**Robot vacuum cleaner with laser scanner**

**Who and why**
- An appliance brand sells through electronics chains. The chains reset the shelf price every spring and charge back every return.
- Households want daily cleaning of hard floors and short rugs without moving furniture.

**Volume and cost**
- 100,000 a year
- Factory cost of EUR 75 at most, with battery, without dock

**Size and movement**
- Passes under furniture 110 mm above the floor
- Turns on the spot between chair legs 380 mm apart
- 3.0 kg at most, empty
- 0.2 m/s or more; climbs 10° ramps and rigid floor joints of 3 mm

**Cleaning**
- 0.02 bar of suction
- Holds 0.3 kg of dirt
- Sweeps up to the skirting when it passes 5 mm away
- 70 dB(A) at most

**Power**
- 14.4 V, 48 W with all drives at rated load
- 40 minutes a charge at that load

**Must work with**
- The range's dock: 24 V, 1 A, two sprung contacts 79 mm apart, 45.5 mm behind the robot's nose when docked. Charging must survive 8 mm of sideways error. The dock sends a 38 kHz infrared beacon.
- The range's 24 V adapter, 5.5 x 2.1 mm plug

**Safety**
- Touches furniture with 5 N at most before it notices, from ahead or from either flank
- Doesn't drive forwards off a stair
- IEC 60335-2-2

**Care**
- Dirt, filter and hair are removed without tools
- The battery is changed with one screwdriver

**Design reasoning**

**What the brief loads**

I size the drives for the 3.0 kg limit, or 29.4 N. On a 10° ramp each of two wheels pushes 29.4 × sin 10° / 2 = 2.6 N. The harder case is a 3 mm joint. With a 65 mm wheel that carries half the weight, the torque is 14.7 N × √(65 × 3 − 3²) mm = 0.20 N m. The height limit of 110 mm must hold ground clearance, battery, electronics and scanner.

**A body that can turn where it stands**

A square front would take a wider roller. At the 380 mm limit, though, its corners would swing on a radius of 190 × √2 = 269 mm, and the robot would jam between chair legs. A round body of 330 mm wins. The bumper makes it 336 mm wide. The wheel axles lie 3.4 mm behind the bumper's centre, so the nose swings on 171.4 mm and needs 343 mm.

**Battery, blower and bin compete for the floor plan**

The bin takes the rear, 90 mm deep on the centre line, and slides out backwards. A 60 mm blower behind the filter would leave 30 mm of that depth. I put the blower ahead of the roller instead and bring the air forward over the roller's well in a flat duct, about 13 mm high with its cover.

The battery lies ahead of the blower. Four 18650 cells side by side would be only about 19 mm high but need 65 mm or more fore and aft, and there is about 43 mm between blower and caster. Stacked two by two they measure 70 x 37 x 37 mm and fit, with the main board above them. The pack gives 14.4 V × 2.6 Ah = 37.4 Wh.

**Wheels that follow the floor**

Rigid wheels would lift off at rug edges. Each wheel therefore hangs on an arm 49 mm long that swings 25°, or 20 mm at the tyre. The arm is the gear case itself, and the motor lies on its pivot, so the motor's mass hardly moves. A tension spring presses the tyre down with about 5 N when it hangs out and 7 N at riding height. There the arm rests on a ledge of its housing, and the robot's weight doesn't bounce on the spring.

The gears give 44/12 × 48/12 × 40/10 = 58.7:1. The 4 W motor makes 7.6 mN m at 5,000 rpm, so the wheel gets 0.45 N m before losses, against the 0.20 N m needed. At the 0.4 N m limit, the last tooth pair carries 0.4 / 0.016 = 25 N. A 688 ball bearing sits beside the wheel. The arm case is glass-filled nylon, as it carries wheel, motor and spring; its cover, which meets the stops, is acetal.

**One set of small gears for four drives**

The cost aim decides this. Both wheels and both side brushes use the same pinion, first gear and second gear; only the output gear differs. The roller drive shares the first gear too. The motors of wheels, brushes and roller are brushed. Acetal runs against nylon throughout.

The side brushes turn at 46.9:1. Their 1.5 W motors give 2.05 mN m × 46.9 = 0.096 N m before losses, for a load of 0.03 N m.

The roller runs at 1,100 rpm. Its 10 W motor gives 8.7 mN m × 9.8 = 0.085 N m before losses, for 0.06 N m. An idler carries the train 48 mm from the roller's axis to the motor. Without it the distance would be 25 mm, and the motor's can, 13.9 mm in radius, would stand in the well, 21 mm in radius.

**Reaching the skirting**

The roller is 38 mm across, with four twisted TPE blades, and can't reach the wall. Two side brushes stand 98 mm from the centre line and sweep a radius of about 80 mm. That is 9.7 mm past the bumper's flank.

**Suction without the noise**

The blower's tips run at 62 m/s, so 0.5 × 1.2 × 62² gives about 2,300 Pa. The bought unit floats on six rubber pads and touches the duct only through foam. Air passes mesh, foam and a pleated filter before it reaches the blower. The narrowest place is the bin's port, about 82 x 4 mm inside its lip seal, or 330 mm². That is less than the blower's 26 mm inlet; it keeps the duct flat, but its loss is still to be worked out.

**Feeling furniture and finding the dock**

The bumper moves back 4 mm on two springs. V-shaped windows on two posts centre it and turn a sideways knock into a backward one. Its two switch levers stand toward the shoulders and have a little over 1 mm left to go, which takes about 2 mm of travel from ahead. The springs then push with 2 × 0.21 N/mm × 6.1 mm = 2.6 N. Three cliff sensors look down, one at the nose and one ahead of each wheel. Three infrared eyes behind the bumper's window see obstacles and the dock's 38 kHz beacon.

The charging pads are nickel-plated brass, 21 mm wide on centres 79 mm apart. Their flat faces reach 9.7 mm to either side of centre.

**Mouldings for 100,000 sets**

Moulding suits this volume: at one minute a shot, a single-cavity tool needs 1,667 hours a year. Most of the large mouldings are ABS, the cheapest plastic that will do. The underside is 2.8 mm thick. The top shell's side walls are 2 mm thick with 1° of draft, and most ribs have 0.6°. Tub and lid of the bin are smoked polycarbonate, so the owner sees when it is full. The base and the battery hatch are flame-retardant ABS, as a failing cell could set plain ABS alight while the robot charges unattended. It makes the base dearer and about 30 g heavier. Foam, felt and film are die-cut.

Blower, scanner, motors, bearings, battery, switches and cliff sensors are bought. Tooling a scanner or blower of our own would not serve the cost aim.

**Looms, assembly and care**

The base's looms plug in round the edge of the main board, with slack at the swinging wheel motors. The shell's looms lie in hooks under the deck and plug in through a window of 112 x 18 mm, which the top plate then covers.

Drives, wheel modules, blower, duct and board go into the base from above. Bumper and bin follow, then the top shell with eight screws from below. Battery, roller and brushes go in from underneath.

The owner presses a button to free the bin. Two latches free the roller's frame; the roller slides 6.1 mm off its drive and lifts out. The side brushes pull off by hand. A screw through the hub would need a driver, so the screw holds a 6 mm washer on the end of the 5.5 mm square shaft, and the TPU hub snaps over that. The washer is 18.8 mm round and the hub's hole 20.8 mm, so the hole needn't stretch: its four flats only give way by about 0.23 mm. The battery lies behind two screws.

**Check against the brief**

- Cost: not costed; a priced parts list must show whether EUR 75 holds. Shared gears, brushed motors, ABS and bought modules serve it.
- Height: met, 96 mm over the scanner's turret.
- Turning between chair legs: met, 343 mm.
- Mass: estimated at 2.7 kg; to be weighed.
- Speed: met, 80 rpm × π × 65 mm = 0.27 m/s against 0.2 m/s.
- Ramp and joints: torque is met. At the foot of a ramp steeper than about 5°, though, the underside touches the floor 107 mm behind the axles, where it is 10 mm clear. The wheels then drop and pull on spring force alone. Whether their grip at no more than 2 × 7 N beats slope and drag has to be worked out before the 10° ramp is tested; if not, the arm springs must be stronger or the tub's underside must rise from further forward. The arches at the roller's ends clear the floor by only 3.8 mm, so higher door bars may catch.
- Suction: 2,300 Pa calculated at the blower against 2,000 Pa. If port and filter lose more than the 300 Pa between, the port must grow; to be tested at the floor.
- Dirt: not shown. The bin is estimated at 0.39 litres, which holds 0.3 kg only when brim-full at 0.77 kg per litre. The buyer must name the dirt; if it is lighter, the tub must grow.
- Skirting: met, 9.7 mm against 5 mm. In a square corner about 23 mm stays unswept.
- Noise: to be tested.
- Power and running time: 3.3 A × 14.4 V = 48 W at rated load, and 37.4 Wh / 48 W = 47 minutes against 40 with a new pack, before losses; both to be tested.
- Dock: contact spacing met, 79 mm; place met, 168 − 122.5 = 45.5 mm behind the nose; sideways error met, 9.7 mm against 8 mm; beacon to be tested. Adapter jack: met, 5.5 x 2.1 mm.
- Touch force: 2.6 N from the springs; switch levers and friction to be tested, also on the flanks.
- Stairs: to be tested. Nothing looks down behind. A map can be wrong and a falling robot can hit someone, so the controller's firmware, which isn't in the model, must back up only over floor that the robot has just crossed. It must forget that floor when it is switched off or when the drop switches report a lift. A robot set on its dock by hand therefore charges but doesn't back out: it asks through its speaker to be set on the floor.
- IEC 60335-2-2: to be tested. Base and hatch, which enclose the battery, are flame-retardant ABS.
- Care: met for bin, filter, roller and side brushes, without tools, and for the battery, with one screwdriver. The hubs' hold on rugs and the pull that frees them are to be tested. Missed for hair round the caster's axle, which is pressed in. The axle must snap into open seats, so that fingers can free it. Cut into the cup's walls as they are, such seats would be too stiff, so springy jaws have to be worked out and their hold tested on rugs.

Other weak spots remain. The wheel mounts won't bear an adult who steps on the robot: ledges and housing feet must be strengthened, for a load that the buyer has yet to name. The roller's motor driver may run hot at its limit of 1.6 A, so its heat and the board's copper have to be calculated. The screws of the left wheel and right brush are dragged the way that loosens them, though flats and a square carry the torque; whether they stay tight in their plastic threads is to be tested. The bumper's rock at its ends and the lid's catches need first samples. Several pieces are located only by their screws, some screws stand close to walls for a robot's spindle, and the narrow key and eye boards need panel rails.

**Hair round the caster**

The open seats called for above under care are not in the model below yet. They hold up its release, because the brief wants hair out without tools.

design.py (build123d, millimetres) builds the pieces and their assembly, and ends with product, the parts list, where each made piece names the folder of its shop programs. Its other words: bodies: what moves as one, the first standing still; joins: how the copies of a body hold; joints: a tree, each at 0 in the pose drawn; stops: copies that meet at the end of a range; couples: gears, screws, belts and cables; followers: pushed along until they touch; springs: their two ends; cables: drawn only; order: each copy with the way it comes from, and how far; show: about six seconds of the product at work; bends: pressed aside as the other moves; limbs: a latch, tab or flap that bends as part of its piece; yearly: how many are made in a year; spec: the ratings, loads, sizes and flows of such a product; drives: what moves each axis; tools: tool points with their payload. Part 1 of 4:

FILE: design.py
"""Round robot vacuum cleaner with a laser scanner. It lies on its back: z = 0 is the top of the turret, the front is +y, its left is +x."""

from collections import namedtuple
from functools import cache
from math import acos, asin, atan2, cos, degrees, hypot, radians, sin, tan

from build123d import *


def polar(r, angle, about=(0, 0)):
    return about[0] + r * cos(radians(angle)), about[1] + r * sin(radians(angle))


def both(*points):
    """Each point and its mirror image across the centre line."""
    return [(side * x, y) for x, y in points for side in (1, -1)]


SIDES = (1, -1)  # left, right

# Mouldings
SKIN, WALL, THIN, RIB = 2.8, 2, 1.6, 1.4
DRAFT, RIB_DRAFT, SHUT_OFF = 1, 0.6, 3  # the last where steel shuts on steel
ROOT_R, THIN_ROOT_R, RIB_ROOT_R = 1, 0.8, 0.5  # inside corners of walls, thin walls and ribs
PLAY, TIGHT, KNURLED = 0.3, 0.06, 0.01  # on the diameter: clearance, a plain press fit, the seat of a knurled pin
SPRUE_D, GATE_PAD_D = 2.4, 3  # a sprue on a hidden face is cut off on top of a pad
BOSS_D, PILOT_D, CLEAR_D = 5.8, 2.3, 3.2  # for 2.9 screws
SMALL_BOSS_D, SMALL_PILOT_D, SMALL_CLEAR_D = 4.6, 1.7, 2.5  # for 2.2 screws

# Body
BODY_AT, BODY_R, RIM_Z = (0, 3), 165, 74.5
REAR_Y = BODY_AT[1] - BODY_R
TOP_Z, DECK_Z, TOP_EDGE_R = 17, 22, 8
BOTTOM_Z, FLAT_R, BELLY_SLOPE, BELLY_BLEND = 86, 132, 20, 40
RAMP_Y, RAMP_ANGLE = 110, 9
FLOOR_Z = 96
NOSE_R, SHOULDER_Y, SHELL_END_Y = 155.5, -4, -6.8
FLANGE_AT, FLANGE_R, FLANGE_Z, NOSE_WALL_Z = (0, -1), 162.9, 69, 61  # the flange's edge stops the bumper, from whatever side it is hit
PILLARS = [*both((121, -86), (59.5, 125), (149, 13)), (-67, 27), (71, 41)]
FREE_PILLARS = [at for at in PILLARS if abs(at[0]) < 100]  # the others stand in the mop plate's recesses and against the rim
PILLAR_BORE = 8.4
PILLAR_D, PILLAR_Z = 11.6, 36
CROSS_RIBS, LONG_RIBS, RIB_Z = [(44, 100, 6), (44, 100, 52)], [(45, -10, 58), (88, 6, 66)], 76.5
MOP_Z, MOP_X, MOP_Y, MOP_HOOK_X = 79, 111, -44.5, 123
RATING_LABEL, RATING_Y = (93, 43), 27
WARNING_LABEL, WARNING_Y = (95, 37), 79.3
LABEL_T = 0.2
PLATE_R, PLATE_T = 155, 2
GROOVE_Z, GROOVE_W, GROOVE_Y = (42, 46.5, 51, 55.5, 60), 2.2, (-124, -48)
VENT_Y = (-85, -37)
PANEL, PANEL_ANGLE, PANEL_Z, PANEL_R, PANEL_PITCH = (28, 18), -9, 50, 164.1, 14.5
PANEL_T, SWITCH_CUTOUT, JACK_D = 2.2, (8.8, 13.5), 8  # KCD11 rocker; 5.5 x 2.1 panel jack
SPEAKER_AT, SPEAKER_D, MAGNET_D = (129, -59), 23, 13

# Bumper
BUMPER_R, BUMPER_Z, BUMPER_TOP_Z, BUMPER_END_Y, BUMPER_TRAVEL = 168, 71.3, 22.3, -2, 4
BRIM_R, LIP_R = 161, 157
BUMPER_SWAY, VEE_ANGLE = 3, 40  # it floats this far to either side, and its springs centre it in two V-shaped windows
VEE_POSTS, VEE_POST_D, VEE_Z = both(polar(156.5, 69)), 3, 64.2
STRIP_AT, STRIP_R, STRIP_RIM, STRIP_RIB_PITCH = (0, 1), 158.8, 1.6, 7
LUG_R, LUG_Z, LUG_ANGLES = 163.2, 63, (7, 25, 58, 80)
LUGS = both(*(polar(LUG_R, a) for a in LUG_ANGLES))
SKID_R, SKID_ANGLES = 160, (17, 40, 140, 163)
WINDOW_Z, WINDOW_ANGLE, WINDOW_T = (27.5, 41.5), 46, 1.6
WINDOW_GATE_W, GATE_RELIEF = 5, 0.8  # the seat is notched for what is left of the window's gate
EYE_ANGLES, EYE_R, EYE_Z = (52, 90, 128), 145, 37
EYE_BOARD, EYE_HOLE_X, EYE_WIRES_Y = (34, 18), 13, -6.5
EYE_OPTICS = (6.5, 3.5)  # the LED and its receiver stand this far to either side of the dock's receiver, and this far ahead
HOOD_T, HOOD_H, HOOD_Y, HOOD_WALLS_X = 1.3, 8.8, (-1.1, 11.5), (3.8, 9.5)
PUSH_X, PUSH_Z, PUSH_SEAT_Y, PUSH_PAD_Y = 32, 56.5, 141, 160
BUMP_R, BUMP_ANGLE, BUMP_Z = 157.1, 50, 58  # the switches face outward, and their levers bear on the bumper's wall

# Lever microswitch, 12.8 x 6.5 x 5.8, holes 6.5 apart
MICRO, MICRO_HOLES = (12.8, 6.5, 5.8), ((-3.25, -1.6), (3.25, -1.6))
MICRO_PIVOT, MICRO_TIP, MICRO_SWING = (-4.2, MICRO[1] / 2), (8, 8.5), 22  # it switches when the tip is 3.3 down
MICRO_PILOT_D, MICRO_PEG_D = 1.4, 2  # held by a 1.8 screw and a peg
MICRO_COM, MICRO_NO, MICRO_NC = -5.1, 0, 5.1  # terminals in the D2F's order: the common one lies at the lever's hinge
LONG_TIP = (16, 11.9)  # the bumper's switches have long levers, and switch when the tip is 5.5 down
BUMP_PRESET = 11.5  # degrees by which the bumper presses them at rest: 1.4 mm short of switching

# Battery, pads, caster, cliff sensors
HATCH_X, HATCH_Y, HATCH_TAB, HATCH_HOOK_X = 66, (59.7, 101), (30, 109), 63
HATCH_SCREWS = both((24.5, 103))
HATCH_GATE, HATCH_TOE_H = (-42, WARNING_Y), 1.8  # the gate lies beside the pack
PACK, BOX_X, BOX_Y, BOX_Z = (70, 37, 37), 58, (59.6, 97.9), 45.6  # four 18650 cells
PACK_Y = sum(BOX_Y) / 2
PLUG, PLUG_AT, PLUG_Z = (7, 13), (50, 68), (56, 70)  # the pack's plug lies beside it
PAD_X, PAD_Y, PAD, PAD_T, PAD_LAND = 39.5, 122.5, (21, 18), 0.4, 0.6
PAD_FLANGE, PAD_TAB = 1.8, (6, 3.2)
CASTER_Y, CASTER_R, CASTER_WELL_Z, CASTER_TOP_Z = 121.5, 20.3, 70.5, 90.5
CASTER_TRAIL, CASTER_ROLL_R, CASTER_ROLL_W = 7, 10.5, 20
CASTER_AXLE_Z = FLOOR_Z - CASTER_ROLL_R
CASTER_AXLE_D, CASTER_BOSS_D, CASTER_BOSS_Z = 3, 7, 68
STEM_D, STEM_Z, STEM_GRIP, STEM_COLLAR, STEM_PLAY = 3, (43, 73), 5, (4.6, 63.1, 64.3), 0.2  # the load stands on its domed tip
TOWER_Z, TOWER_BORE, THIMBLE_SCREWS = 61, 6.2, both((9.5, 0))
CLIFFS = [((0, 149.2), 0), ((132, 70), 118), ((-132, 70), 62)]
CLIFF_WINDOW, CLIFF_Z = (19, 5.6), 75
NOSE_HOLE_AT, NOSE_HOLE_D = (12.5, 148), 3.4
CLIFF_EAR_X, CLIFF_EAR_Z = 13, 71
CLIFF_POSTS = [polar(CLIFF_EAR_X, turn, at) for at, turn in CLIFFS]

# Main board, keys, scanner
BOARD_X, BOARD_Y, BOARD_Z, BOARD_T = 70, (56, 118), 38.6, 1.6
BOARD_POSTS = both((50, 82), (30, 94))
MAIN_BOARD = (2 * BOARD_X, BOARD_Y[1] - BOARD_Y[0])
MAIN_HOLES = [(x, y - sum(BOARD_Y) / 2) for x, y in BOARD_POSTS]
SOCKET_LEVEL = BOARD_Z - BOARD_T - 2.5
SIDE_SOCKETS = {"drop switch": 61, "wheel": 72.5, "power": 87.5, "brush motor": 99, "cliff sensor": 109}  # y; power: battery on the left, blower on the right
FRONT_SOCKETS = {"left bumper": 42, "pads": 29, "front cliff sensor": -31, "right bumper": -42}  # x
ROLLER_SOCKET_X = -56
TOP_SOCKETS = {"main switch": 49, "jack": 40.5, "speaker": 32, "left eye": 20, "keys": 6, "front eye": -8, "right eye": -23, "scanner": -39}  # x
TOP_SOCKET_Y, TOP_SOCKET_H, DECK_WINDOW = 65, 6, (112, 18)  # they stand upright under a window in the deck, which the top plate covers
LOOM_Z, HOOK_Z, HOOK_W = 26.3, (27.8, 29), 4  # hooks hold the shell's looms under the deck
LOOM_X, LOOM_Y = 82.5, 96
DECK_HOOKS = [((LOOM_X, -25), 0, 11), ((LOOM_X, 28), 0, 11), *((at, 90, 5) for at in both((45, LOOM_Y))),
              *(((TOP_SOCKETS[name], LOOM_Y), 0, 5) for name in ("keys", "front eye"))]  # place, turn, span
KEYS, KEY_D = both((11, 131)), 12
KEY_BOARD, KEY_BOARD_Y, KEY_BOARD_Z, KEY_HOLE_X = (64, 22), 131, 27.2, 27.5
SCANNER_AT, HEAD_R, TURRET_R, TURRET_RIM_Z, COLLAR_Z = (0, 15), 29.5, 39, 6.5, 15
TURRET_POSTS = [polar(35, a) for a in (30, 150, 270)]
SCANNER_EARS, SCANNER_EAR_Z = [polar(45, a) for a in (50, 130, 215)], 28
SCANNER_MOTOR_AT = (51, -4)
SCANNER_Z = (DECK_Z + 3.6, 35)

# Gears, greased: module, teeth; pinions are shifted out and wheels in
SHIFT, BACKLASH, PIN_D = 0.4, 0.16, 2
FINE, COARSE = 0.5, 0.8
PINION_Z, FIRST_Z, SECOND_Z = 12, (44, 12), (48, 10)
AXLE_Z, BRUSH_GEAR_Z, IDLER_Z, SOCKET_Z = 40, 32, 46, 32
LAYERS = ((2, 4.5), (4.8, 7.8), (8.1, 12.5))  # from the motor's face
FIRST_FACE_Z = LAYERS[0][0] + 0.2  # the first gear's gate stays clear of the case
CASE_SEAM, CASE_W, COVER_SCREW_Z = 11, 14.5, 12.5
FIRST_SPAN, SECOND_SPAN = FINE * (PINION_Z + FIRST_Z[0]) / 2, FINE * (FIRST_Z[1] + SECOND_Z[0]) / 2
PIN_Z, PIN_L = (0.6, 0.2), (12, 14)  # first and second pin: knurled into the case, and steadied by the cover
PIN_SOCKET_D, PIN_END, LEAD_IN = PIN_D + 0.05, 0.6, 0.35
PIN_SLOT = 0.4  # the first pin's socket is this much longer than wide, and takes up the scatter of the pins' distance
FIRST_BOSS_D, FIRST_BOSS_Z = 4.4, 3.3  # it reaches into the first gear

# Motors of the sizes 370, 320 and 385
Can = namedtuple("Can", "d length nose shaft screw screw_r tag_angle")
WHEEL_MOTOR, SIDE_MOTOR_CAN, ROLLER_MOTOR = Can(24.4, 30.8, 6.4, 2, 3, 8.5, 0), Can(24.4, 18, 6.4, 2, 2, 8.5, 90), Can(27.7, 37.8, 10, 2.3, 2.5, 8, 0)
MOTOR_THREAD_L = 4

# Wheel modules: X runs back from the arm's pivot, Z outward from the gear case's inner face
PIVOT = (122, 45.5, 60)
ARM = FIRST_SPAN + SECOND_SPAN + COARSE * (SECOND_Z[1] + AXLE_Z) / 2
ARM_DROP, ARM_SWING = 29, 25  # 20 mm at the tyre, from fully out to riding height
ARM_PINS = [(FIRST_SPAN, 0), (FIRST_SPAN + SECOND_SPAN, 0)]
ARM_NOSE_R, ARM_BOSS_R = 14, 19.2
CAM_R, CAM_ANGLE, CAM_Z = 68, 20, 8  # holds the drop switch down until the wheel is 3 mm from fully out
LEDGE_X, LEDGE_DEPTH, LEDGE_Z = (30, 50), 5.6, 7  # the arm bears on it at riding height
ARM_EARS = [polar(20, a, (ARM, 0)) for a in (75, -75)] + [(17, 15.3), (17, -15.3)]
HORN_ANGLE, HORN_R, STOP_R, STOP_D, STUB_D = 105, 23, 22, 5, 8
TYRE_R, TYRE_W, TREAD, CHEVRONS, WHEEL_Z = 32.5, 16, 1.4, 22, -9.5
RIM_R, AXLE_D, AXLE_FLATS = 28.6, 8, 6
RIM_RING, TYRE_STRETCH = (1, 2.4), 0.6  # height and width of the ring that keeps the tyre from walking off
HOUSING_Z, HOUSING_SEAM = (-21, 17), -1
HOUSING_X, HOUSING_Y = (-16.6, 84.4), (-17.9, 37)
HOUSING_SCREWS = [(77, 30.4), (-12, 16.5), (87.8, -7)]
HOUSING_EARS, HOUSING_EAR_Z, EAR_CHEEK = [(96.6, 27), (143.5, 35.5), (143.5, -25)], 70, 9
HOUSING_PADS_Y = (14, -20)  # on the deck; they back the housings under a heavy load
DROP_SWITCH_AT, DROP_SEAT_Z = (72.1, -10), 11.4
AXLE_END_Z, WHEEL_SEAT_Z, BEARING_Z = -13, -5.6, -5
SLEEVE_Z, HORN_Z = HOUSING_Z[0] + WALL + 0.3, CASE_SEAM - WALL
WHEEL_SCREW_Z = AXLE_END_Z - 1.8
HOUSING_SCREW_Z = HOUSING_SEAM - WALL
WHEEL_SLOT, ARM_SLOT = (102.3, 123.8, -36, 37.5), (121, 138.7, -20.5, 43)

# Side brushes
BRUSH_AT, DISH_Z, DISH_R, DISH_BLEND = (98, 93), 76, (15, 29), 7
HUB_R, HUB_Z, HUB_SQUARE = 13, (77, 87), 5.5
BRUSH_ARM_W, BRUSH_ARM_SET, BRUSH_ARM_R, BRUSH_ARM_Z = 6, 6.5, 26, 89.5
TUFT_D, TUFT_L, TUFT_GRIP, TUFT_RISE, TUFT_FAN = 3, 57, 5, 18, (8, 4)
TUFT_HOLE_D = 2.9
BRUSH_HEADINGS = (6, 58)
SIDE_CASE_Z, SIDE_TURNS = DISH_Z - WALL - CASE_W, (160, -62)
SIDE_PIN_2 = (COARSE * (SECOND_Z[1] + BRUSH_GEAR_Z) / 2, 0)
SIDE_PIN_1 = polar(SECOND_SPAN, 100, SIDE_PIN_2)
SIDE_MOTOR = polar(FIRST_SPAN, 180, SIDE_PIN_1)
SIDE_EARS, SIDE_EAR_T = [(13, -18.4), (-17, 15), (33.4, 9.5)], 3.4  # their posts stand clear of the dish's floor
SIDE_SCREWS = [polar(14.8, 125, SIDE_MOTOR), polar(16, -45, SIDE_PIN_2)]  # they shut the box
BRUSH_SHOULDER_Z = HUB_Z[0] + 0.6 - SIDE_CASE_Z
HUB_SEAT_Z, BRUSH_WASHER = 5, (2.7, 6, 0.5)  # the hub snaps over a washer on the end of its square shaft

# Roller, its well and its frame
ROLLER_Y, ROLLER_Z, ROLLER_R = -32, 77, 19
CORE_X, CORE_FLAT, CORE_BORE, TWIST, BLADE_START = (-70.5, 64.5), 8.8, 13.2, -72, 29
CORE_L = CORE_X[1] - CORE_X[0]
BLADE_T, BLADE_SEAT, CAP_R, CAP_T = 1.5, 7.9, 12, 3.5
HOOP_R, HOOP_L = (7.6, 10.3), 2  # a hoop at each end ties the blades together, and a cap shuts it in
PEG_SQUARE, PEG_GRIP, NECK_D, BLOCK, BLOCK_X = 6.5, 5.8, 11, 12, (70.6, 78)
ROLLER_SHIFT = PEG_GRIP + 0.3  # with the frame off, the roller slides this far off its drive and lifts out
ROLLER_PIN_Z, ROLLER_PIN_L = 2.2, 14
WELL_R, WELL_X, SHELF_Z, BULGE_R, BULGE_X = 21, (-75, 74.3), 70.5, 15, (-100, -85.3)
THROAT_X, THROAT_Z = 42, (57.5, 68)
FRAME_X, FRAME_Y, FRAME_Z, FRAME_UNDER_Z, ARCH_R = 85, (-68, -9), 90.5, 88, (13.4, 15.2)
MOUTH_X, MOUTH_Y, FRAME_HOOK_X = 76, (-50, -14.6), 80.8
FRAME_SCREWS = both((22, -58), (65.5, -58))
FRAME_HEEL, FRAME_HEEL_Z = (1.2, 6.5), BOTTOM_Z - 3
FRAME_HEELS = both(*[(x, FRAME_Y[0] + 3.4) for x in (67, 71)])
LATCH_X, LATCH_W, LATCH_Z, LATCH_KNEE, LATCH_BARB = 45, 20, 83, SHELF_Z + 1, 1.2
SCRAPER_T, SCRAPER_TIP_Z, CLAMP_T, COLLAR_D = 1.2, 95, 5, 3.5
SCRAPER_X, CLAMP_Z = 73, FRAME_UNDER_Z - SCRAPER_T + 0.2
FRAME_SCREW_Z = FRAME_UNDER_Z + 1
# Roller drive: X runs back from the roller's axis, Y toward the floor, Z outward
DRIVE_X, DRIVE_ANGLE, DRIVE_SEAM, DRIVE_W = -85.8, 220, 8.2, 10
DRIVE_IDLER = polar(FINE * (IDLER_Z + SOCKET_Z) / 2, DRIVE_ANGLE)
DRIVE_PIN = polar(FINE * (FIRST_Z[1] + IDLER_Z) / 2, DRIVE_ANGLE, DRIVE_IDLER)
DRIVE_MOTOR = polar(FIRST_SPAN, DRIVE_ANGLE, DRIVE_PIN)
DRIVE_SCREWS = [polar(15.2, DRIVE_ANGLE + 90, DRIVE_IDLER), polar(15.6, DRIVE_ANGLE - 90, DRIVE_PIN), polar(15.6, DRIVE_ANGLE + 40, DRIVE_MOTOR)]
DRIVE_EARS = [(-79.6, -19, 51), (-80.6, 23.5, 57.5)]
DRIVE_PIN_L, DRIVE_SCREW_Z = 10, DRIVE_W
SOCKET_BEARING, SOCKET_MOUTH_Z, STUB_BEARING_Z = (12, 18, 4), -4.6, 8.2  # a sealed 6701 bearing toward the roller, a 683 in the cover
DRIVE_BOSS_R, DRIVE_STOPS_Y = 10.8, (-41, -21)  # two ribs of the base back the cover
PEG_Z = tuple(DRIVE_X - SOCKET_MOUTH_Z - CORE_X[0] + z for z in (0.3, -PEG_GRIP))

# Blower and duct
BLOWER_AT, BLOWER_R, BLOWER_Z, BLOWER_EYE = (0, 25), 30, (51.4, 80), 26
BLOWER_EARS, BLOWER_EAR_Z = [polar(36, a, BLOWER_AT) for a in (35, 145, 215)], 68
SPIGOT_D, BLOWER_PAD, PAD_NECK_D = 4.2, (7, 2.3), 6.2  # each ear floats between two pads; the screws clamp on the spigots, and squeeze the pads to 2
SPIGOT_Z = BLOWER_EAR_Z - 2 * WALL
IMPELLER_R, BLOWER_RPM = 27, 22000  # 62 m/s at the tips: 2300 Pa at a pressure coefficient of 0.5
DUCT_Z, DUCT_X, DUCT_END_R = (38, 49), 46, 19
DUCT_EARS = both((42, -28))
DUCT_LUGS = both((35.5, 28))  # the duct stands on the base alone, and touches the blower only by its gasket
PORT_X, PORT_Z = 42, (39.8, 45.6)
LIP_T, LIP_H, LIP_FLARE, LIP_SLEEVE = 0.9, 2.5, 41, 1.6  # lip seals, drawn as moulded; the bin bends them back by 0.9
DIRECTOR = 0.4  # height of the energy directors; the welded pieces are drawn before the horn has sunk them by this

# Dust bin
BIN_Y, BIN_X, BIN_CORNER, BIN_RIM = -72, 104, (107.3, -103), (120.3, -111.3)
BIN_TOP_Z, BIN_SEAM_Z, BIN_RIM_Z, BIN_WALL = 36.8, 49, 75.2, 2.3
BIN_FLAT_AT, BIN_FLAT_R = (0, 35), 145
BAY_Y, BAY_GAP = -70.5, 0.7
WING_W, WING_T, WING_X, WING_Y = 3.2, 2, 117, -76  # on the tub's rim: they lie on the bay's wall, and the shell keeps their front ends down
CATCH_Y, CATCH_W, CATCH_T, CATCH_BARB, CATCH_Z, CATCH_OPEN = -96, 8, 1.2, 0.8, 40.4, 8  # one on each side keeps the lid shut
FLAP, FLAP_Z, FLAP_OPEN = (90, 15, 0.4), 54.6, 80  # the air lifts it, and it shuts the dirt in when the blower stops
GATE_AT, GATE_D = (0, -103), 4.4
GRIP_R, GRIP_X, GRIP_Z = 142.5, (25, 29.5), 73.5
THUMB_X, THUMB_Z, THUMB_R = 16, (41, 60), 4
BUTTON_Z, BUTTON_TRAVEL, BUTTON_ROOT_R = (49.5, 63), 4, 0.4
BUTTON_STEM_Y, BUTTON_WELL_D, BUTTON_WELL_Z = -149, 11, 69
LOCK_X, LOCK_Y, LOCK_GUIDE_Y = 19, -142, -150
TONGUE_X, TONGUE_Y, TONGUE_Z, TONGUE_RAMP = 10, REAR_Y + 4.6, 33.4, 22  # it stands 3 mm behind the shell's catch
HINGE_Y, HINGE_X, KNUCKLE_D, KNUCKLE_W, LID_OPEN = -69.2, 70, 5, 7.6, 207  # the open lid's edge lies on the tub
TRAY, TRAY_Y, TRAY_Z, FOAM_T = (110, 40), -108, 61, 3
CARRIER_POSTS, CARRIER_Z = both((93, -83), (45, -143)), BIN_SEAM_Z - WALL
CARRIER_GATE = (0, -81)  # ahead of the tray, in the lid's hollow
TONGUE_FRONT_Y = round(TONGUE_Y + 1 + (BIN_TOP_Z - TONGUE_Z) / tan(radians(TONGUE_RAMP)), 1)
SEAL_W, SEAL_SQUEEZE, SEAL_Z = 4, 1.1, (50.4, 54.4)  # clear of the tub's lead-in
REBATE_W = 0.85  # in the lid's rim, for the carrier's weld
FILTER, FILTER_SEAL = (103, 33), (3.1, 4)  # the tray squeezes the seal by 1
FILTER_POSTS = both(*((30, TRAY_Y + side * (FILTER[1] - 1) / 2) for side in SIDES))  # they back the filter against the suction
TRAY_GASKET, TRAY_FLANGE_Z = (2, 1.4), BIN_SEAM_Z + 1
TRAY_BEAD, TRAY_BEAD_ANGLE = (30, 0.7, 2), 75  # the tray comes out when its long sides are pinched
TRAY_WALL, MESH_T = 1.4, 0.5
FILTER_T = TRAY_Z - TRAY_WALL - MESH_T - FOAM_T - CARRIER_Z
BUTTON_FLANGE_Y, BUTTON_FLANGE_Z = REAR_Y + 3.85, 39.5  # the flange runs on the rear wall of tub and lid

# Springs: wire, outside, active coils, free length
ARM_SPRING, PUSH_SPRING, BUTTON_SPRING = (0.8, 7, 36, 45), (0.45, 6.4, 9, 23), (0.6, 8.6, 5, 22)
PUSH_SPRING_L = PUSH_PAD_Y - PUSH_SEAT_Y - 0.1
BUTTON_SPRING_L = BUTTON_Z[1] + BUTTON_TRAVEL - BUTTON_Z[0] - THIN


# ---------------------------------------------------------------- sketches and features


def outline(*corners):
    """A closed outline through (x, y) or (x, y, corner radius)."""
    with BuildSketch() as sketch:
        with BuildLine():
            Polyline(*[c[:2] for c in corners], close=True)
        make_face()
        for x, y, radius in (c for c in corners if len(c) > 2 and c[2]):
            fillet(sketch.vertices().sort_by_distance((x, y, 0))[0], radius)
    return sketch.sketch


def rect(x0, x1, y0, y1, r=0):
    with BuildSketch() as sketch:
        with Locations(((x0 + x1) / 2, (y0 + y1) / 2)):
            RectangleRounded(abs(x1 - x0), abs(y1 - y0), r) if r else Rectangle(abs(x1 - x0), abs(y1 - y0))
    return sketch.sketch


def centred(size, at=(0, 0), r=0, grow=0):
    return rect(at[0] - size[0] / 2 - grow, at[0] + size[0] / 2 + grow, at[1] - size[1] / 2 - grow, at[1] + size[1] / 2 + grow, r)


def discs(d, *centres):
    with BuildSketch() as sketch:
        with Locations(*(centres or [(0, 0)])):
            Circle(d / 2)
    return sketch.sketch


def wrap(*circles):
    """The outline of a band stretched round circles (centre, radius), taken anticlockwise."""
    pairs = list(zip(circles, circles[1:] + circles[:1]))
    normals = [degrees(atan2(b[1] - a[1], b[0] - a[0]) - acos((ra - rb) / hypot(b[0] - a[0], b[1] - a[1]))) for (a, ra), (b, rb) in pairs]
    with BuildSketch() as sketch:
        with BuildLine():
            for ((a, ra), (b, rb)), before, normal in zip(pairs, normals[-1:] + normals, normals):
                ThreePointArc(polar(ra, before, a), polar(ra, before + (normal - before) % 360 / 2, a), polar(ra, normal, a))
                Line(polar(ra, normal, a), polar(rb, normal, b))
        make_face()
    return sketch.sketch


def sector(r0, r1, a0, a1):
    with BuildSketch() as sketch:
        with BuildLine():
            for r in (r0, r1):
                ThreePointArc(polar(r, a0), polar(r, (a0 + a1) / 2), polar(r, a1))
            for a in (a0, a1):
                Line(polar(r0, a), polar(r1, a))
        make_face()
    return sketch.sketch


def grown(shape, by):
    with BuildSketch() as sketch:
        add(shape)
        if by:
            offset(amount=by, kind=Kind.INTERSECTION)
    return sketch.sketch


def prism(sketch, z0, z1, lean=RIB_DRAFT):
    """The sketch, true at z0, extruded to z1; its sides lean in by the draft, or out if that is negative."""
    solids = []
    for face in sketch.faces():
        with BuildPart() as feature:
            extrude(Pos(0, 0, z0) * face, amount=abs(z1 - z0), dir=(0, 0, z1 - z0))
            if lean:
                sides = [f for f in feature.faces() if abs(f.normal_at().Z) < 0.5]
                draft(sides, Plane((0, 0, z0), z_dir=(0, 0, z1 - z0)), lean)
        solids += feature.solids()
    return Part(solids)


def along_x(sketch, x0, x1, lean=0):
    """A sketch in (y, z), extruded along x."""
    return Plane.YZ * prism(sketch, x0, x1, lean)


def along_y(sketch, y0, y1, lean=0):
    """A sketch in (x, z), extruded along y."""
    return Plane.XZ * prism(sketch, -y0, -y1, lean)


def turned(*profile, at=(0, 0)):
    """A profile in (r, z), revolved about an upright axis."""
    with BuildPart() as feature:
        revolve(Plane.XZ * outline(*profile), Axis.Z)
    return Pos(*at) * feature.part


def pins(d, z0, z1, *centres, lean=0):
    return prism(discs(d, *centres), z0, z1, lean)


def posts(d, top, foot, *centres):
    """Bosses of diameter d at their free end, drafted toward the foot."""
    return pins(d, top, foot, *centres, lean=-RIB_DRAFT)


def pilots(d, mouth, floor, *centres):
    """Cored holes for thread-forming screws, of diameter d where the thread begins."""
    return pins(d + 0.1, mouth, floor, *centres, lean=0.55)


def led_in(d, mouth, floor, at=(0, 0)):
    """A hole with a chamfer at its mouth."""
    neck = mouth + (LEAD_IN if floor > mouth else -LEAD_IN)
    return turned((0, mouth), (d / 2 + LEAD_IN, mouth), (d / 2, neck), (d / 2, floor), (0, floor), at=at)


def slot_led_in(d, mouth, floor, at, toward):
    """A short slot with a chamfer at its mouth, along the line to another hole."""
    way = degrees(atan2(toward[1] - at[1], toward[0] - at[0]))
    plan = lambda r: wrap(*[(polar(side * PIN_SLOT / 2, way, at), r) for side in SIDES])
    return prism(plan(d / 2 + LEAD_IN), mouth, mouth + LEAD_IN, 45) + prism(plan(d / 2), mouth, floor, 0)


def rounded(feature, z, radius):
    """The feature with a radius round its face at height z."""
    with BuildPart() as body:
        add(feature)
        fillet(body.edges().filter_by(Plane.XY).filter_by_position(Axis.Z, z - 0.01, z + 0.01), radius)
    return body.part


def hollow(walls, floor, radius):
    """The room that two bodies share, with a radius where the walls of one meet the floor of the other."""
    with BuildPart() as room:
        add(walls)
        keep(floor)
        skins = [Compound(body.shells()) for body in (walls, floor)]
        fillet([edge for edge in room.edges() if all(skin.distance_to(edge @ 0.5) < 0.01 for skin in skins)], radius)
    return room.part


def join(*features):
    add([solid for feature in features for solid in feature.solids()])


def blend(radius, *features):
    """Joins the features with a fillet at their roots."""
    join(*features)
    fillet(edges(Select.NEW), radius)


def cut(*features):
    add([solid for feature in features for solid in feature.solids()], mode=Mode.SUBTRACT)


def keep(feature):
    add(feature, mode=Mode.INTERSECT)


def teeth(module, count, shift):
    """An involute spur gear of 20 degrees, with a tooth on +X."""
    pitch_r = module * count / 2
    base_r, tip_r, root_r = pitch_r * cos(radians(20)), pitch_r + module * (0.95 + shift), pitch_r - module * (1.25 - shift)
    involute = lambda r: degrees(tan(a := acos(min(base_r / r, 1))) - a)
    half = lambda r: 90 / count + degrees(module * (shift * tan(radians(20)) - BACKLASH / 4) / pitch_r) + involute(pitch_r) - involute(r)
    foot_r = max(base_r, root_r)
    flank = [(r, half(r)) for r in (foot_r, (foot_r + tip_r) / 2, tip_r)]
    edges = []
    for k in range(count):
        at = 360 * k / count
        for side in SIDES:
            edges.append(Edge.make_three_point_arc(*(polar(r, at + side * a) for r, a in flank)))
            if foot_r > root_r:
                edges.append(Edge.make_line(polar(root_r, at + side * half(foot_r)), polar(foot_r, at + side * half(foot_r))))
        edges.append(Edge.make_line(polar(tip_r, at - half(tip_r)), polar(tip_r, at + half(tip_r))))
        edges.append(Edge.make_line(polar(root_r, at + half(foot_r)), polar(root_r, at + 360 / count - half(foot_r))))
    return Sketch([Face(Wire(edges))])


def meshed(centres, stages, turn=0):
    """How far each gear of a train is turned so that its teeth mesh with the one before; stages are (teeth before, own teeth)."""
    turns = [turn]
    for a, b, (before, own) in zip(centres, centres[1:], stages):
        way = degrees(atan2(b[1] - a[1], b[0] - a[0]))
        turns.append(way + 180 + 180 / own - (turns[-1] - way) * before / own)
    return turns


# ---------------------------------------------------------------- places


def facing(point, way):
    return Plane(origin=point, z_dir=way).location


def inverted(x, y, z, turn=0):
    """For what stands upright when the robot does."""
    return Pos(x, y, z) * Rot(0, 0, turn) * Rot(0, 180, 0)


def module_place(side):
    return Plane(origin=(side * PIVOT[0], *PIVOT[1:]), x_dir=(0, -1, 0), z_dir=(side, 0, 0)).location


def arm_place(side):
    return module_place(side) * Rot(0, 0, -side * ARM_DROP)


def side_drive_place(side):
    return Pos(side * BRUSH_AT[0], BRUSH_AT[1], SIDE_CASE_Z) * Rot(0, 0, SIDE_TURNS[side < 0])


def pad_place(side):
    return Pos(side * PAD_X, PAD_Y, BOTTOM_Z + PAD_LAND - (PAD_Y - RAMP_Y) * tan(radians(RAMP_ANGLE))) * Rot(-RAMP_ANGLE, 0, 0)


def bump_switch_place(side):
    return Rot(0, 0, side * (BUMP_ANGLE - 90)) * Pos(0, BUMP_R, BUMP_Z - MICRO[2] / 2) * Rot(0, 180 * (side < 0), 0)


def spot(place, x=0, y=0, z=0):
    return tuple((place * Pos(x, y, z)).position)


PANEL_PLACE = Plane(origin=(*polar(PANEL_R, PANEL_ANGLE, BODY_AT), PANEL_Z), x_dir=(*polar(1, PANEL_ANGLE + 90), 0), z_dir=(*polar(1, PANEL_ANGLE), 0)).location
MAIN_SWITCH_PLACE, JACK_PLACE = (PANEL_PLACE * Pos(side * PANEL_PITCH / 2, 0) for side in SIDES)
DRIVE_PLACE = Plane(origin=(DRIVE_X, ROLLER_Y, ROLLER_Z), x_dir=(0, -1, 0), z_dir=(-1, 0, 0)).location
ROLLER_PLACE = Plane(origin=(CORE_X[0], ROLLER_Y, ROLLER_Z), x_dir=(0, 0, 1), z_dir=(1, 0, 0)).location * Rot(0, 0, BLADE_START)
MAIN_PLACE = inverted(0, sum(BOARD_Y) / 2, BOARD_Z)
KEY_PLACE = inverted(0, KEY_BOARD_Y, KEY_BOARD_Z + BOARD_T)
EYE_PLACES = [inverted(*polar(EYE_R, a), EYE_Z + BOARD_T, a - 90) for a in EYE_ANGLES]
EYE_POSTS = [spot(place, side * EYE_HOLE_X)[:2] for place in EYE_PLACES for side in SIDES]
THIMBLE_POSTS = [(x, CASTER_Y + y) for x, y in THIMBLE_SCREWS]
KEY_POSTS = both((KEY_HOLE_X, KEY_BOARD_Y))
SIDE_POSTS = [spot(side_drive_place(side), *ear)[:2] for side in SIDES for ear in SIDE_EARS]
BUMP_PEGS, BUMP_POSTS = ([spot(bump_switch_place(side), *hole)[:2] for side in SIDES] for hole in MICRO_HOLES)
LEVER_PRESET = Pos(*MICRO_PIVOT) * Rot(0, 0, -BUMP_PRESET) * Pos(*MICRO_PIVOT).inverse()
about_scanner = lambda points: [(x + SCANNER_AT[0], y + SCANNER_AT[1]) for x, y in points]


# ---------------------------------------------------------------- base


@cache
def belly(inset):
    """All that lies above the underside, less a wall of that thickness."""
    z, knee = BOTTOM_Z - inset, FLAT_R - inset * tan(radians(BELLY_SLOPE / 2))
    ramp_y = RAMP_Y - inset * tan(radians(RAMP_ANGLE / 2))
    with BuildPart() as body:
        add(turned((0, TOP_Z), (knee + 45, TOP_Z), (knee + 45, z - 45 * tan(radians(BELLY_SLOPE))), (knee, z, BELLY_BLEND - inset), (0, z)))
        cut(along_x(outline(polar(-30, -RAMP_ANGLE, (ramp_y, z)), polar(80, -RAMP_ANGLE, (ramp_y, z)), (ramp_y + 80, z + 20)), -200, 200))
    return body.part


def base_plan(inset):
    return discs(2 * (NOSE_R - inset)) + (discs(2 * (BODY_R - WALL - 0.4 - inset), BODY_AT) & rect(-200, 200, -200, SHOULDER_Y - inset))


def bay_plan(grow=0, front=BAY_Y):
    """The bin's outline, open toward the rear."""
    flare = degrees(atan2(BIN_RIM[1] - BIN_CORNER[1], BIN_RIM[0] - BIN_CORNER[0]))
    far = polar(110, flare, BIN_CORNER)
    half = [(BIN_X, front - grow), BIN_CORNER, far, (far[0], -260)]
    plan = grown(outline(*[(-x, y) for x, y in half], *half[::-1]), grow)
    return outline(*[(v.X, v.Y, max(4 + grow, 1) * (v.Y > front - 1)) for v in sorted(plan.vertices(), key=lambda v: (v.X > 0, v.Y if v.X > 0 else -v.Y))])


def hatch_plan(grow):
    (y0, y1), (tab_x, tab_y) = HATCH_Y, HATCH_TAB
    half = [(HATCH_X + grow, y0 - grow, 1.5), (HATCH_X + grow, y1 + grow, 2), (tab_x + grow, y1 + grow, 1), (tab_x + grow, tab_y + grow, 2.5)]
    return outline(*half, *[(-x, y, r) for x, y, r in half[::-1]])


def mop_plan(side, grow):
    corners = [(MOP_X, MOP_Y), (MOP_X, -65), (MOP_X - 2.6, -70), (MOP_X - 1.2, -104), (135, -120), (175, -120), (175, MOP_Y)]
    return grown(outline(*[(side * x, y) for x, y in corners]), grow)


def dish(side, grow):
    (r0, r1), z = DISH_R, DISH_Z - grow
    slope, knee = (BOTTOM_Z - DISH_Z) / (r1 - r0 - 3), r0 + 3 + grow / 3
    rim = [(knee + 16 / slope, z + 16)] if grow else [(r1 - 0.3, BOTTOM_Z - 0.3, DISH_BLEND), (r1 + 6, BOTTOM_Z + 0.3), (r1 + 6, z + 16)]
    return turned((0, z), (knee, z, 8 + grow), *rim, (0, z + 16), at=(side * BRUSH_AT[0], BRUSH_AT[1]))


def trough(r, x0, x1, corner=0):
    """A half round about the roller's axis, open toward the floor."""
    section = wrap(((ROLLER_Y, ROLLER_Z), r), ((ROLLER_Y, ROLLER_Z + 60), r + 1))
    with BuildPart() as body:
        add(along_x(section, x0 - 2, x1 + 2))
        keep(prism(rect(x0, x1, -70, 10), ROLLER_Z + 17, ROLLER_Z - 30))
        if corner:
            fillet(body.edges().filter_by_position(Axis.Z, 0, ROLLER_Z + 16).filter_by(lambda e: e.bounding_box().size.X < 1), corner)
    return body.part


def throat(grow=0):
    return along_y(rect(-THROAT_X - grow, THROAT_X + grow, THROAT_Z[0] - grow, THROAT_Z[1] + grow, 2 + grow), BAY_Y - 1, ROLLER_Y - 3, RIB_DRAFT)


def latch_windows(grow=0):
    return [along_y(rect(x - 7.2 - grow, x + 7.2 + grow, LATCH_Z - 4.5 - grow, LATCH_Z + grow), BAY_Y - 1, FRAME_Y[0]) for x in (LATCH_X, -LATCH_X)]


def wheel_slots(side, grow=0):
    return rect(side * (WHEEL_SLOT[0] - grow), side * (WHEEL_SLOT[1] + grow), WHEEL_SLOT[2] - grow, WHEEL_SLOT[3] + grow, 1) + rect(
        side * (ARM_SLOT[0] - grow), side * (ARM_SLOT[1] + grow), ARM_SLOT[2] - grow, ARM_SLOT[3] + grow, 2.5)


def cliff_windows(grow, r):
    return [Pos(*at) * Rot(0, 0, turn) * centred(CLIFF_WINDOW, r=r, grow=grow) for at, turn in CLIFFS]


def pad_slots(side, grow=0):
    return [centred((1.2, PAD[1] + 0.6), (side * PAD_X + s * (PAD[0] / 2 - 0.35), PAD_Y - 0.15), grow=grow) for s in SIDES]


def hook_windows(grow=0):
    return [centred((4.4, 7), at, grow=grow) for at in both((FRAME_HOOK_X, FRAME_Y[1] - 3.4), (HATCH_HOOK_X + 0.2, HATCH_Y[0] + 3.4))]


def toe_rooms():
    """Where the skin is thinner, for the toes of the hatch and of the roller's frame."""
    toes = both((HATCH_HOOK_X + 0.2, HATCH_Y[0] - 1.5), (FRAME_HOOK_X, FRAME_Y[1] + 1.5))
    return [prism(centred((4.4, 3.4), at), BOTTOM_Z - 5, BOTTOM_Z - WALL, 0) for at in toes]


def lead_notch():
    return prism(rect(BOX_X - 6, BOX_X + 4, PACK_Y + 5, PACK_Y + 14), BOX_Z + 12, BOX_Z - 4, -3)


def neck_trough():
    return trough(NECK_D / 2 + 1, DRIVE_X + SOCKET_BEARING[2], WELL_X[0] + 1)


def boss_room():
    """For the boss of the roller drive's bearing; its end leans across the neck's trough."""
    r, x0, x1 = DRIVE_BOSS_R + 0.3, BULGE_X[1] - 1, DRIVE_X + SOCKET_BEARING[2] + 0.3
    section, neck = discs(2 * r, (ROLLER_Y, ROLLER_Z)), NECK_D / 2 + 3.5
    leaning = prism(rect(x0, x1, ROLLER_Y - neck, ROLLER_Y + neck), ROLLER_Z + r, ROLLER_Z - r, -SHUT_OFF)
    return along_x(section, x0, x1) + (along_x(section, x0, x1 + 2) & leaning)


def drive_stops():
    x = DRIVE_X - DRIVE_W
    return [prism(rect(x - 3.2, x - 0.2, y - RIB / 2, y + RIB / 2), ROLLER_Z - 4, FLOOR_Z, -0.5) for y in DRIVE_STOPS_Y]


def bulge_room():
    z, x = BOTTOM_Z - 4, BULGE_X[0] + 2.6
    room = along_x(discs(2 * (BULGE_R - 1.8), (ROLLER_Y, ROLLER_Z)) & rect(-60, 0, z, FLOOR_Z), x - 1, BULGE_X[1] + 1)
    return (room & prism(rect(x, BULGE_X[1] + 0.3, -60, 0), z, FLOOR_Z, SHUT_OFF)) - drive_stops()


def module_seat(side, grow):
    x0, x1 = (PIVOT[0] + z for z in HOUSING_Z)
    return rect(side * (x0 - PLAY - grow), side * (x1 + PLAY + grow), PIVOT[1] - HOUSING_X[1] - PLAY - grow, PIVOT[1] + 7.5 + grow, 0.3 + grow)


def swept(at, r, way):
    """The room that a round peg needs as the bumper floats: way -1 for a peg of the bumper, 1 for one of the base."""
    rise, far = BUMPER_SWAY * tan(radians(VEE_ANGLE)), BUMPER_TRAVEL + 0.3
    path = [(0, 0), (BUMPER_SWAY, rise), (BUMPER_SWAY, far), (-BUMPER_SWAY, far), (-BUMPER_SWAY, rise)]
    return wrap(*[((at[0] + way * x, at[1] + way * y), r) for x, y in path])


def base_walls(out):
    """The outsides of the roller's well with its shelf, throat and bearing seat, of the bin's bay, the battery box, the caster well and the free pillars."""
    box = prism(rect(-BOX_X - WALL, BOX_X + WALL, BOX_Y[0] - WALL, BOX_Y[1] + WALL, 3.4), BOX_Z - WALL, out, -RIB_DRAFT)
    caster_well = posts(2 * CASTER_R + 6, CASTER_WELL_Z - WALL, out, (0, CASTER_Y))
    seat = rect(WELL_X[1], FRAME_X + 1, ROLLER_Y - BLOCK / 2 - WALL, ROLLER_Y + BLOCK / 2 + WALL)
    with BuildPart() as well:
        join(trough(WELL_R + SKIN, WELL_X[0] - WALL, WELL_X[1] + WALL), prism(rect(WELL_X[0] - WALL, WELL_X[1] + WALL, BAY_Y, ROLLER_Y), ROLLER_Z + 17, SHELF_Z - WALL))
        join(prism(centred((2 * THROAT_X + 2 * WALL, ROLLER_Y - BAY_Y - 2), (0, (ROLLER_Y + BAY_Y) / 2 - 1)), THROAT_Z[0] - WALL, SHELF_Z - 1, -RIB_DRAFT))
        blend(ROOT_R, prism(seat, ROLLER_Z - BLOCK / 2 - WALL, out, -RIB_DRAFT))
        blend(ROOT_R, prism(bay_plan(BAY_GAP + WALL, BAY_Y + WALL), BIN_SEAM_Z + WING_T + 0.05, out, -RIB_DRAFT))
    return [well.part, rounded(box, BOX_Z - WALL, ROOT_R + WALL), rounded(caster_well, CASTER_WELL_Z - WALL, ROOT_R + WALL),
            pins(PILLAR_D, BOTTOM_Z - WALL / 2, PILLAR_Z, *FREE_PILLARS, lean=RIB_DRAFT)]


def base_skin(out):
    """The underside, filleted to its rim and to the walls and ribs that stand on it, with the front wall and the flange on which the bumper rides."""
    front, walls, seat_z = rect(-200, 200, SHOULDER_Y - 1, 200), base_walls(out), BOTTOM_Z - 2 * WALL
    inside = prism(base_plan(WALL), FLANGE_Z, out, DRAFT) + prism(base_plan(0), TOP_Z + 1, FLANGE_Z, 0)
    ribs = [rect(side * x0, side * x1, y - RIB / 2, y + RIB / 2) for x0, x1, y in CROSS_RIBS for side in SIDES]
    ribs += [rect(side * x - RIB / 2, side * x + RIB / 2, y0, y1) for x, y0, y1 in LONG_RIBS for side in SIDES]
    notches = [(swept((x, y), 3, -1) + swept((1.015 * x, 1.015 * y), 3.4, -1)) - discs(2 * NOSE_R + 1) for x, y in LUGS]
    with BuildPart() as skin:
        join(prism(base_plan(0), FLANGE_Z, out, DRAFT), prism(base_plan(WALL / 2), DECK_Z, FLANGE_Z, 0))
        keep(belly(0))
        cut(hollow(inside - walls, belly(SKIN), ROOT_R))
        join(prism(hatch_plan(1.8), seat_z, BOTTOM_Z - WALL / 2))  # backs the hatch's seat
        on_seat = skin.edges().filter_by_position(Axis.Z, seat_z - 0.01, seat_z + 0.01)
        fillet(on_seat.filter_by(lambda edge: any(wall.distance_to(edge @ 0.5) < 0.01 for wall in walls)), ROOT_R)
        blend(RIB_ROOT_R, prism(Sketch() + ribs, RIB_Z, BOTTOM_Z - WALL / 2, -RIB_DRAFT))
        join(prism((discs(2 * NOSE_R) - discs(2 * (NOSE_R - WALL))) & front, FLANGE_Z, NOSE_WALL_Z))
        join(prism((discs(2 * FLANGE_R, FLANGE_AT) - discs(2 * NOSE_R - WALL)) & front, FLANGE_Z, FLANGE_Z + WALL, 0))
        arcs = skin.edges().filter_by(GeomType.CIRCLE).filter_by_position(Axis.Z, FLANGE_Z - 0.1, FLANGE_Z + WALL + 0.1)
        fillet(arcs.filter_by(lambda arc: abs(arc.radius - NOSE_R) < 0.1), THIN_ROOT_R)
        cut(*[prism(notch, FLANGE_Z - 1, FLANGE_Z + WALL + 1, 0) for notch in notches])
    return skin.part

@cache
def make_base():
    inner_z, out = BOTTOM_Z - WALL, BOTTOM_Z + 8
    caster, bay_wall_y = (0, CASTER_Y), FRAME_Y[0] - 0.4
    drive_posts = [((x, y), z) for x, y, z in DRIVE_EARS]
    with BuildPart() as base:
        # The trough for the roller's neck, and the ribs behind its drive
        join(trough(NECK_D / 2 + 3, DRIVE_X + SOCKET_BEARING[2], WELL_X[0]))
        join(*drive_stops())
        # Caster tower, brush dishes, mop plate recesses
        join(posts(TOWER_BORE + 2 * WALL + 0.6, TOWER_Z, CASTER_WELL_Z, caster))
        join(posts(SMALL_BOSS_D, TOWER_Z, CASTER_WELL_Z, *THIMBLE_POSTS))
        join(*[dish(side, WALL) for side in SIDES])
        join(*[prism(mop_plan(side, WALL), MOP_Z - WALL, out, -RIB_DRAFT) for side in SIDES])
        # Lips round the wheel modules, sockets of the cliff sensors, pillars and posts
        join(*[prism(module_seat(side, 1.4) - module_seat(side, 0), 76.5, out, -RIB_DRAFT) for side in SIDES])
        join(*[prism(window, CLIFF_Z, out, -RIB_DRAFT) for window in cliff_windows(1.6, 3)], posts(SMALL_BOSS_D, CLIFF_EAR_Z, out, *CLIFF_POSTS))
        join(pins(PILLAR_D, inner_z + 1, PILLAR_Z, *[at for at in PILLARS if at not in FREE_PILLARS], lean=RIB_DRAFT))
        join(posts(BOSS_D, HOUSING_EAR_Z, out, *both(*HOUSING_EARS)))
        join(posts(BLOWER_PAD[0], BLOWER_EAR_Z + WALL, out, *BLOWER_EARS), pins(SPIGOT_D, BLOWER_EAR_Z + WALL, SPIGOT_Z, *BLOWER_EARS, lean=0.5))
        join(posts(SMALL_BOSS_D, SIDE_CASE_Z + CASE_SEAM + THIN, out, *SIDE_POSTS), posts(SMALL_BOSS_D, inner_z - 8, out, *HATCH_SCREWS))
        join(posts(BOSS_D, drive_posts[0][1], ROLLER_Z + 8, drive_posts[0][0]), posts(BOSS_D, drive_posts[1][1], out, drive_posts[1][0]))
        (x, y), z = drive_posts[0]  # a web ties it to the end of the well
        join(prism(rect(x, WELL_X[0] - WALL / 2, y - BOSS_D / 2 + 0.2, y + BOSS_D / 2 - 0.2), z, ROLLER_Z + 8, -RIB_DRAFT))
        join(posts(SMALL_BOSS_D, DUCT_Z[1], ROLLER_Z - WELL_R + 1, *DUCT_EARS), posts(SMALL_BOSS_D, DUCT_Z[1], out, *DUCT_LUGS))
        join(posts(SMALL_BOSS_D, BOARD_Z, BOX_Z - 1, *BOARD_POSTS))
        for x in (PUSH_X, -PUSH_X):  # cradles of the bumper's springs
            join(prism(rect(x - 5.2, x + 5.2, PUSH_SEAT_Y - 1.5, PUSH_SEAT_Y + 5) - rect(x - 4, x + 4, PUSH_SEAT_Y, PUSH_SEAT_Y + 6), PUSH_Z - 4.5, out, -0.5))
        keep(belly(WALL / 2) & prism(base_plan(WALL / 2), TOP_Z, out, 0))

        # The skin, with lands round the pads and ahead of the caster, and the bulge over the roller's drive
        join(base_skin(out))
        lands = [centred(PAD, (side * PAD_X, PAD_Y), 2, 3) for side in SIDES] + [outline((-21, 133), (21, 133), (15, 153.5, 2), (-15, 153.5, 2))]
        join(*[(prism(land, FLANGE_Z, out, 0) & belly(-PAD_LAND)) - belly(WALL / 2) for land in lands])
        join(along_x(discs(2 * BULGE_R, (ROLLER_Y, ROLLER_Z)) & rect(-60, 0, inner_z + 0.5, out), *BULGE_X)
             & prism(rect(BULGE_X[0], BULGE_X[1], -60, 0), inner_z, out, 2))
        # Posts for the bumper's windows, each in a notch of the wall, and the seats of its switches
        cut(*[prism(centred((26, 22), at) & discs(2 * NOSE_R + 1) - discs(2 * (NOSE_R - WALL) - 1), NOSE_WALL_Z - 1, VEE_Z + 0.2, 0) for at in VEE_POSTS])
        join(posts(VEE_POST_D, NOSE_WALL_Z, FLANGE_Z + 1, *VEE_POSTS))
        join(posts(4, BUMP_Z, FLANGE_Z + 1, *BUMP_POSTS), posts(3.2, BUMP_Z, FLANGE_Z + 1, *BUMP_PEGS), pins(MICRO_PEG_D, BUMP_Z, BUMP_Z - 3, *BUMP_PEGS, lean=DRAFT))

        # Bay, throat, latch windows and the notches for the bin's hinges
        cut(prism(bay_plan(BAY_GAP), TOP_Z, out, 0), throat(), *latch_windows())
        cut(*[along_y(rect(x0, x1, TOP_Z, 53.8), BAY_Y - 1, BAY_Y + 3) for x0, x1 in ((HINGE_X - 10, HINGE_X + 10), (-HINGE_X - 10, -HINGE_X + 10))])
        # Well, shelf, and the seats of the roller's ends
        cut(trough(WELL_R, *WELL_X, ROOT_R), neck_trough(), boss_room())
        cut(rounded(prism(rect(WELL_X[0] + 0.1, WELL_X[1] - 0.1, bay_wall_y + 0.1, ROLLER_Y - WELL_R - 1.8, ROOT_R + 0.4), out, SHELF_Z), SHELF_Z, ROOT_R))
        cut(prism(rect(WELL_X[0] + 0.3, WELL_X[1] - 0.3, ROLLER_Y - WELL_R - 3, ROLLER_Y), out, CLAMP_Z - WALL - 0.25))
        cut(prism(rect(WELL_X[1] - 2, BLOCK_X[1] + ROLLER_SHIFT + 0.1, ROLLER_Y - BLOCK / 2 - 0.1, ROLLER_Y + BLOCK / 2 + 0.1), ROLLER_Z - BLOCK / 2, out, -RIB_DRAFT))
        cut(bulge_room())
        # Battery box with ribs at the pack's corners and a way out for its lead
        ribs = [centred((1.3, 12), (x, y)) for x in (PACK[0] / 2 + 1.2, -PACK[0] / 2 - 1.2) for y in BOX_Y]
        cut(rounded(prism(rect(-BOX_X, BOX_X, BOX_Y[0] + 0.4, BOX_Y[1] - 0.4, 1.2), BOX_Z, out, -RIB_DRAFT), BOX_Z, ROOT_R))
        cut(prism(hatch_plan(PLAY), inner_z, out, -DRAFT))
        join(*[prism(rib & rect(-BOX_X, BOX_X, BOX_Y[0] - 0.2, BOX_Y[1] + 0.2), BOX_Z + 16, BOX_Z - 1, -RIB_DRAFT) for rib in ribs])
        cut(lead_notch())
        # Caster well, dishes, mop plate recesses with their hooks, label seat
        cut(rounded(pins(2 * CASTER_R + 2, CASTER_WELL_Z, out, caster, lean=-DRAFT), CASTER_WELL_Z, ROOT_R))
        cut(pins(CASTER_BOSS_D + 0.8, CASTER_BOSS_Z - 0.6, out, caster, lean=-DRAFT))
        cut(pins(TOWER_BORE, STEM_COLLAR[2] + 0.3, TOWER_Z, caster, lean=-0.5), pins(STEM_D + STEM_PLAY, TOWER_Z, out, caster))
        cut(pins(SMALL_PILOT_D, TOWER_Z - 1, TOWER_Z + 5.4, *THIMBLE_POSTS))
        cut(*[dish(side, 0) for side in SIDES], pins(AXLE_D + 1.6, DISH_Z - 3, out, *both(BRUSH_AT)))
        cut(*[prism(mop_plan(side, 0), MOP_Z, out, -DRAFT) for side in SIDES])
        hook = [(1, 0.5), (1, -9.5, 0.8), (-3.5, -6), (-3, -4.8), (-1, -6), (-1, 0.5)]
        join(*[prism(outline(*[(side * (MOP_HOOK_X + c[0]), MOP_Y + c[1], *c[2:]) for c in hook]), MOP_Z - 0.5, inner_z + 0.8, DRAFT) for side in SIDES])
        cut(prism(centred(RATING_LABEL, (0, RATING_Y), 5.5, 0.5), BOTTOM_Z - 2 * LABEL_T, out, 0))
        # Openings and screw holes
        cut(*[prism(wheel_slots(side), 77, out, -DRAFT) for side in SIDES])
        cut(*[prism(window, CLIFF_Z - 0.1, out, -0.5) for window in cliff_windows(0, 1.5)])
        cut(*[prism(slot, MOP_Z - 1, out, 0) for side in SIDES for slot in pad_slots(side)], *[prism(window, inner_z - 2.5, out, 0) for window in hook_windows()])
        cut(*toe_rooms(), pins(NOSE_HOLE_D, CLIFF_EAR_Z + 7.4, out, NOSE_HOLE_AT, lean=-DRAFT))
        cut(pins(PILLAR_BORE, BOTTOM_Z + 1, PILLAR_Z + WALL, *PILLARS, lean=RIB_DRAFT), pins(CLEAR_D, PILLAR_Z - 1, PILLAR_Z + 3, *PILLARS))
        cut(pins(PILOT_D, HOUSING_EAR_Z - 1, HOUSING_EAR_Z + 8, *both(*HOUSING_EARS)), pins(SMALL_PILOT_D, SPIGOT_Z - 1, SPIGOT_Z + 6.4, *BLOWER_EARS))
        cut(pins(SMALL_PILOT_D, SIDE_CASE_Z, SIDE_CASE_Z + CASE_SEAM + 6.7, *SIDE_POSTS), pins(SMALL_PILOT_D, inner_z - 7, out, *HATCH_SCREWS))
        cut(*[pilots(PILOT_D, z, z + 22, at) for at, z in drive_posts])
        cut(pins(SMALL_PILOT_D, CLIFF_EAR_Z - 1, CLIFF_EAR_Z + 5.6, *CLIFF_POSTS), pins(MICRO_PILOT_D, BUMP_Z - 1, BUMP_Z + 5, *BUMP_POSTS))
        cut(pins(SMALL_PILOT_D, DUCT_Z[1] - 1, DUCT_Z[1] + 5.6, *DUCT_EARS, *DUCT_LUGS), pins(SMALL_PILOT_D, BOARD_Z - 1, BOX_Z - 1.2, *BOARD_POSTS))
    return base.part


@cache
def make_hatch():
    z = BOTTOM_Z - WALL
    with BuildPart() as hatch:
        add(prism(hatch_plan(0) - discs(2 * CASTER_R + 3, (0, CASTER_Y)), z, BOTTOM_Z, DRAFT))
        toe = outline((HATCH_Y[0] + 2.2, z + 0.5), (HATCH_Y[0] + 2.2, z - HATCH_TOE_H), (HATCH_Y[0] - 2.2, z - HATCH_TOE_H), (HATCH_Y[0] - 2.2, z - 0.7),
                      (HATCH_Y[0], z - 0.1), (HATCH_Y[0], z), (HATCH_Y[0] + 0.4, z + 0.5))
        join(*[along_x(toe, x - 1.6, x + 1.6) for x in (HATCH_HOOK_X + 0.2, -HATCH_HOOK_X - 0.2)])
        join(posts(GATE_PAD_D, z - HATCH_TOE_H, z, HATCH_GATE))
        cut(prism(centred(WARNING_LABEL, (0, WARNING_Y), 4.2, 0.2), BOTTOM_Z - LABEL_T, BOTTOM_Z + 1, 0))
        cut(pins(SMALL_CLEAR_D, z - 1, BOTTOM_Z, *HATCH_SCREWS), pins(6.2, z + 1, BOTTOM_Z + 1, *HATCH_SCREWS))
    return hatch.part


def flat_piece(sketch, thickness):
    with BuildPart() as piece:
        extrude(sketch, amount=thickness, dir=(0, 0, 1))
    return piece.part


def make_rating_label():
    return flat_piece(centred(RATING_LABEL, r=5), LABEL_T)


def make_warning_label():
    return flat_piece(centred(WARNING_LABEL, r=4), LABEL_T)


def make_battery_pad():
    return flat_piece(centred((PACK[0] - 10, PACK[1] - 12), r=2), 2)


def make_charging_pad(folded=True):
    """A shallow channel with a tab on each flange; the tabs pass through the base and are folded in behind it."""
    t, r, (tab_w, tab_l), x = PAD_T, PAD_T, PAD_TAB, PAD[0] / 2
    grip = SKIN + PAD_LAND * cos(radians(RAMP_ANGLE)) + 0.02
    straight = grip + tab_l - t - 2 * r + (r + t / 2) * radians(90)
    leg = [(x, -grip - t, r + t), (x - tab_l, -grip - t), (x - tab_l, -grip), (x - t, -grip, r)] if folded else [(x, -straight), (x - t, -straight)]
    with BuildPart() as pad:
        add(along_y(outline((0, t), (x, t, r + t), *leg, (x - t, 0, r), (0, 0)), -PAD[1] / 2, PAD[1] / 2))
        cut(*[prism(rect(0, 2 * x, side * tab_w / 2, side * PAD[1]), -PAD_FLANGE, -2 * straight, 0) for side in SIDES])
        mirror(about=Plane.YZ)
    return pad.part


# ---------------------------------------------------------------- top shell


def drum(inset):
    r = BODY_R - inset
    top_r, z = r - (RIM_Z - TOP_Z) * tan(radians(DRAFT)), DECK_Z if inset else TOP_Z
    return turned((0, z), (top_r, z, TOP_EDGE_R - 1.25 * inset), (r, RIM_Z), (0, RIM_Z), at=BODY_AT)


def shell_openings():
    """Where the side wall is left out: ahead for the bumper, behind for the bin."""
    return [prism(rect(-260, 260, SHELL_END_Y + 0.4, 260), DECK_Z, RIM_Z + 30, -RIB_DRAFT), prism(bay_plan(BAY_GAP), BIN_TOP_Z - 0.4, RIM_Z + 30, -RIB_DRAFT)]
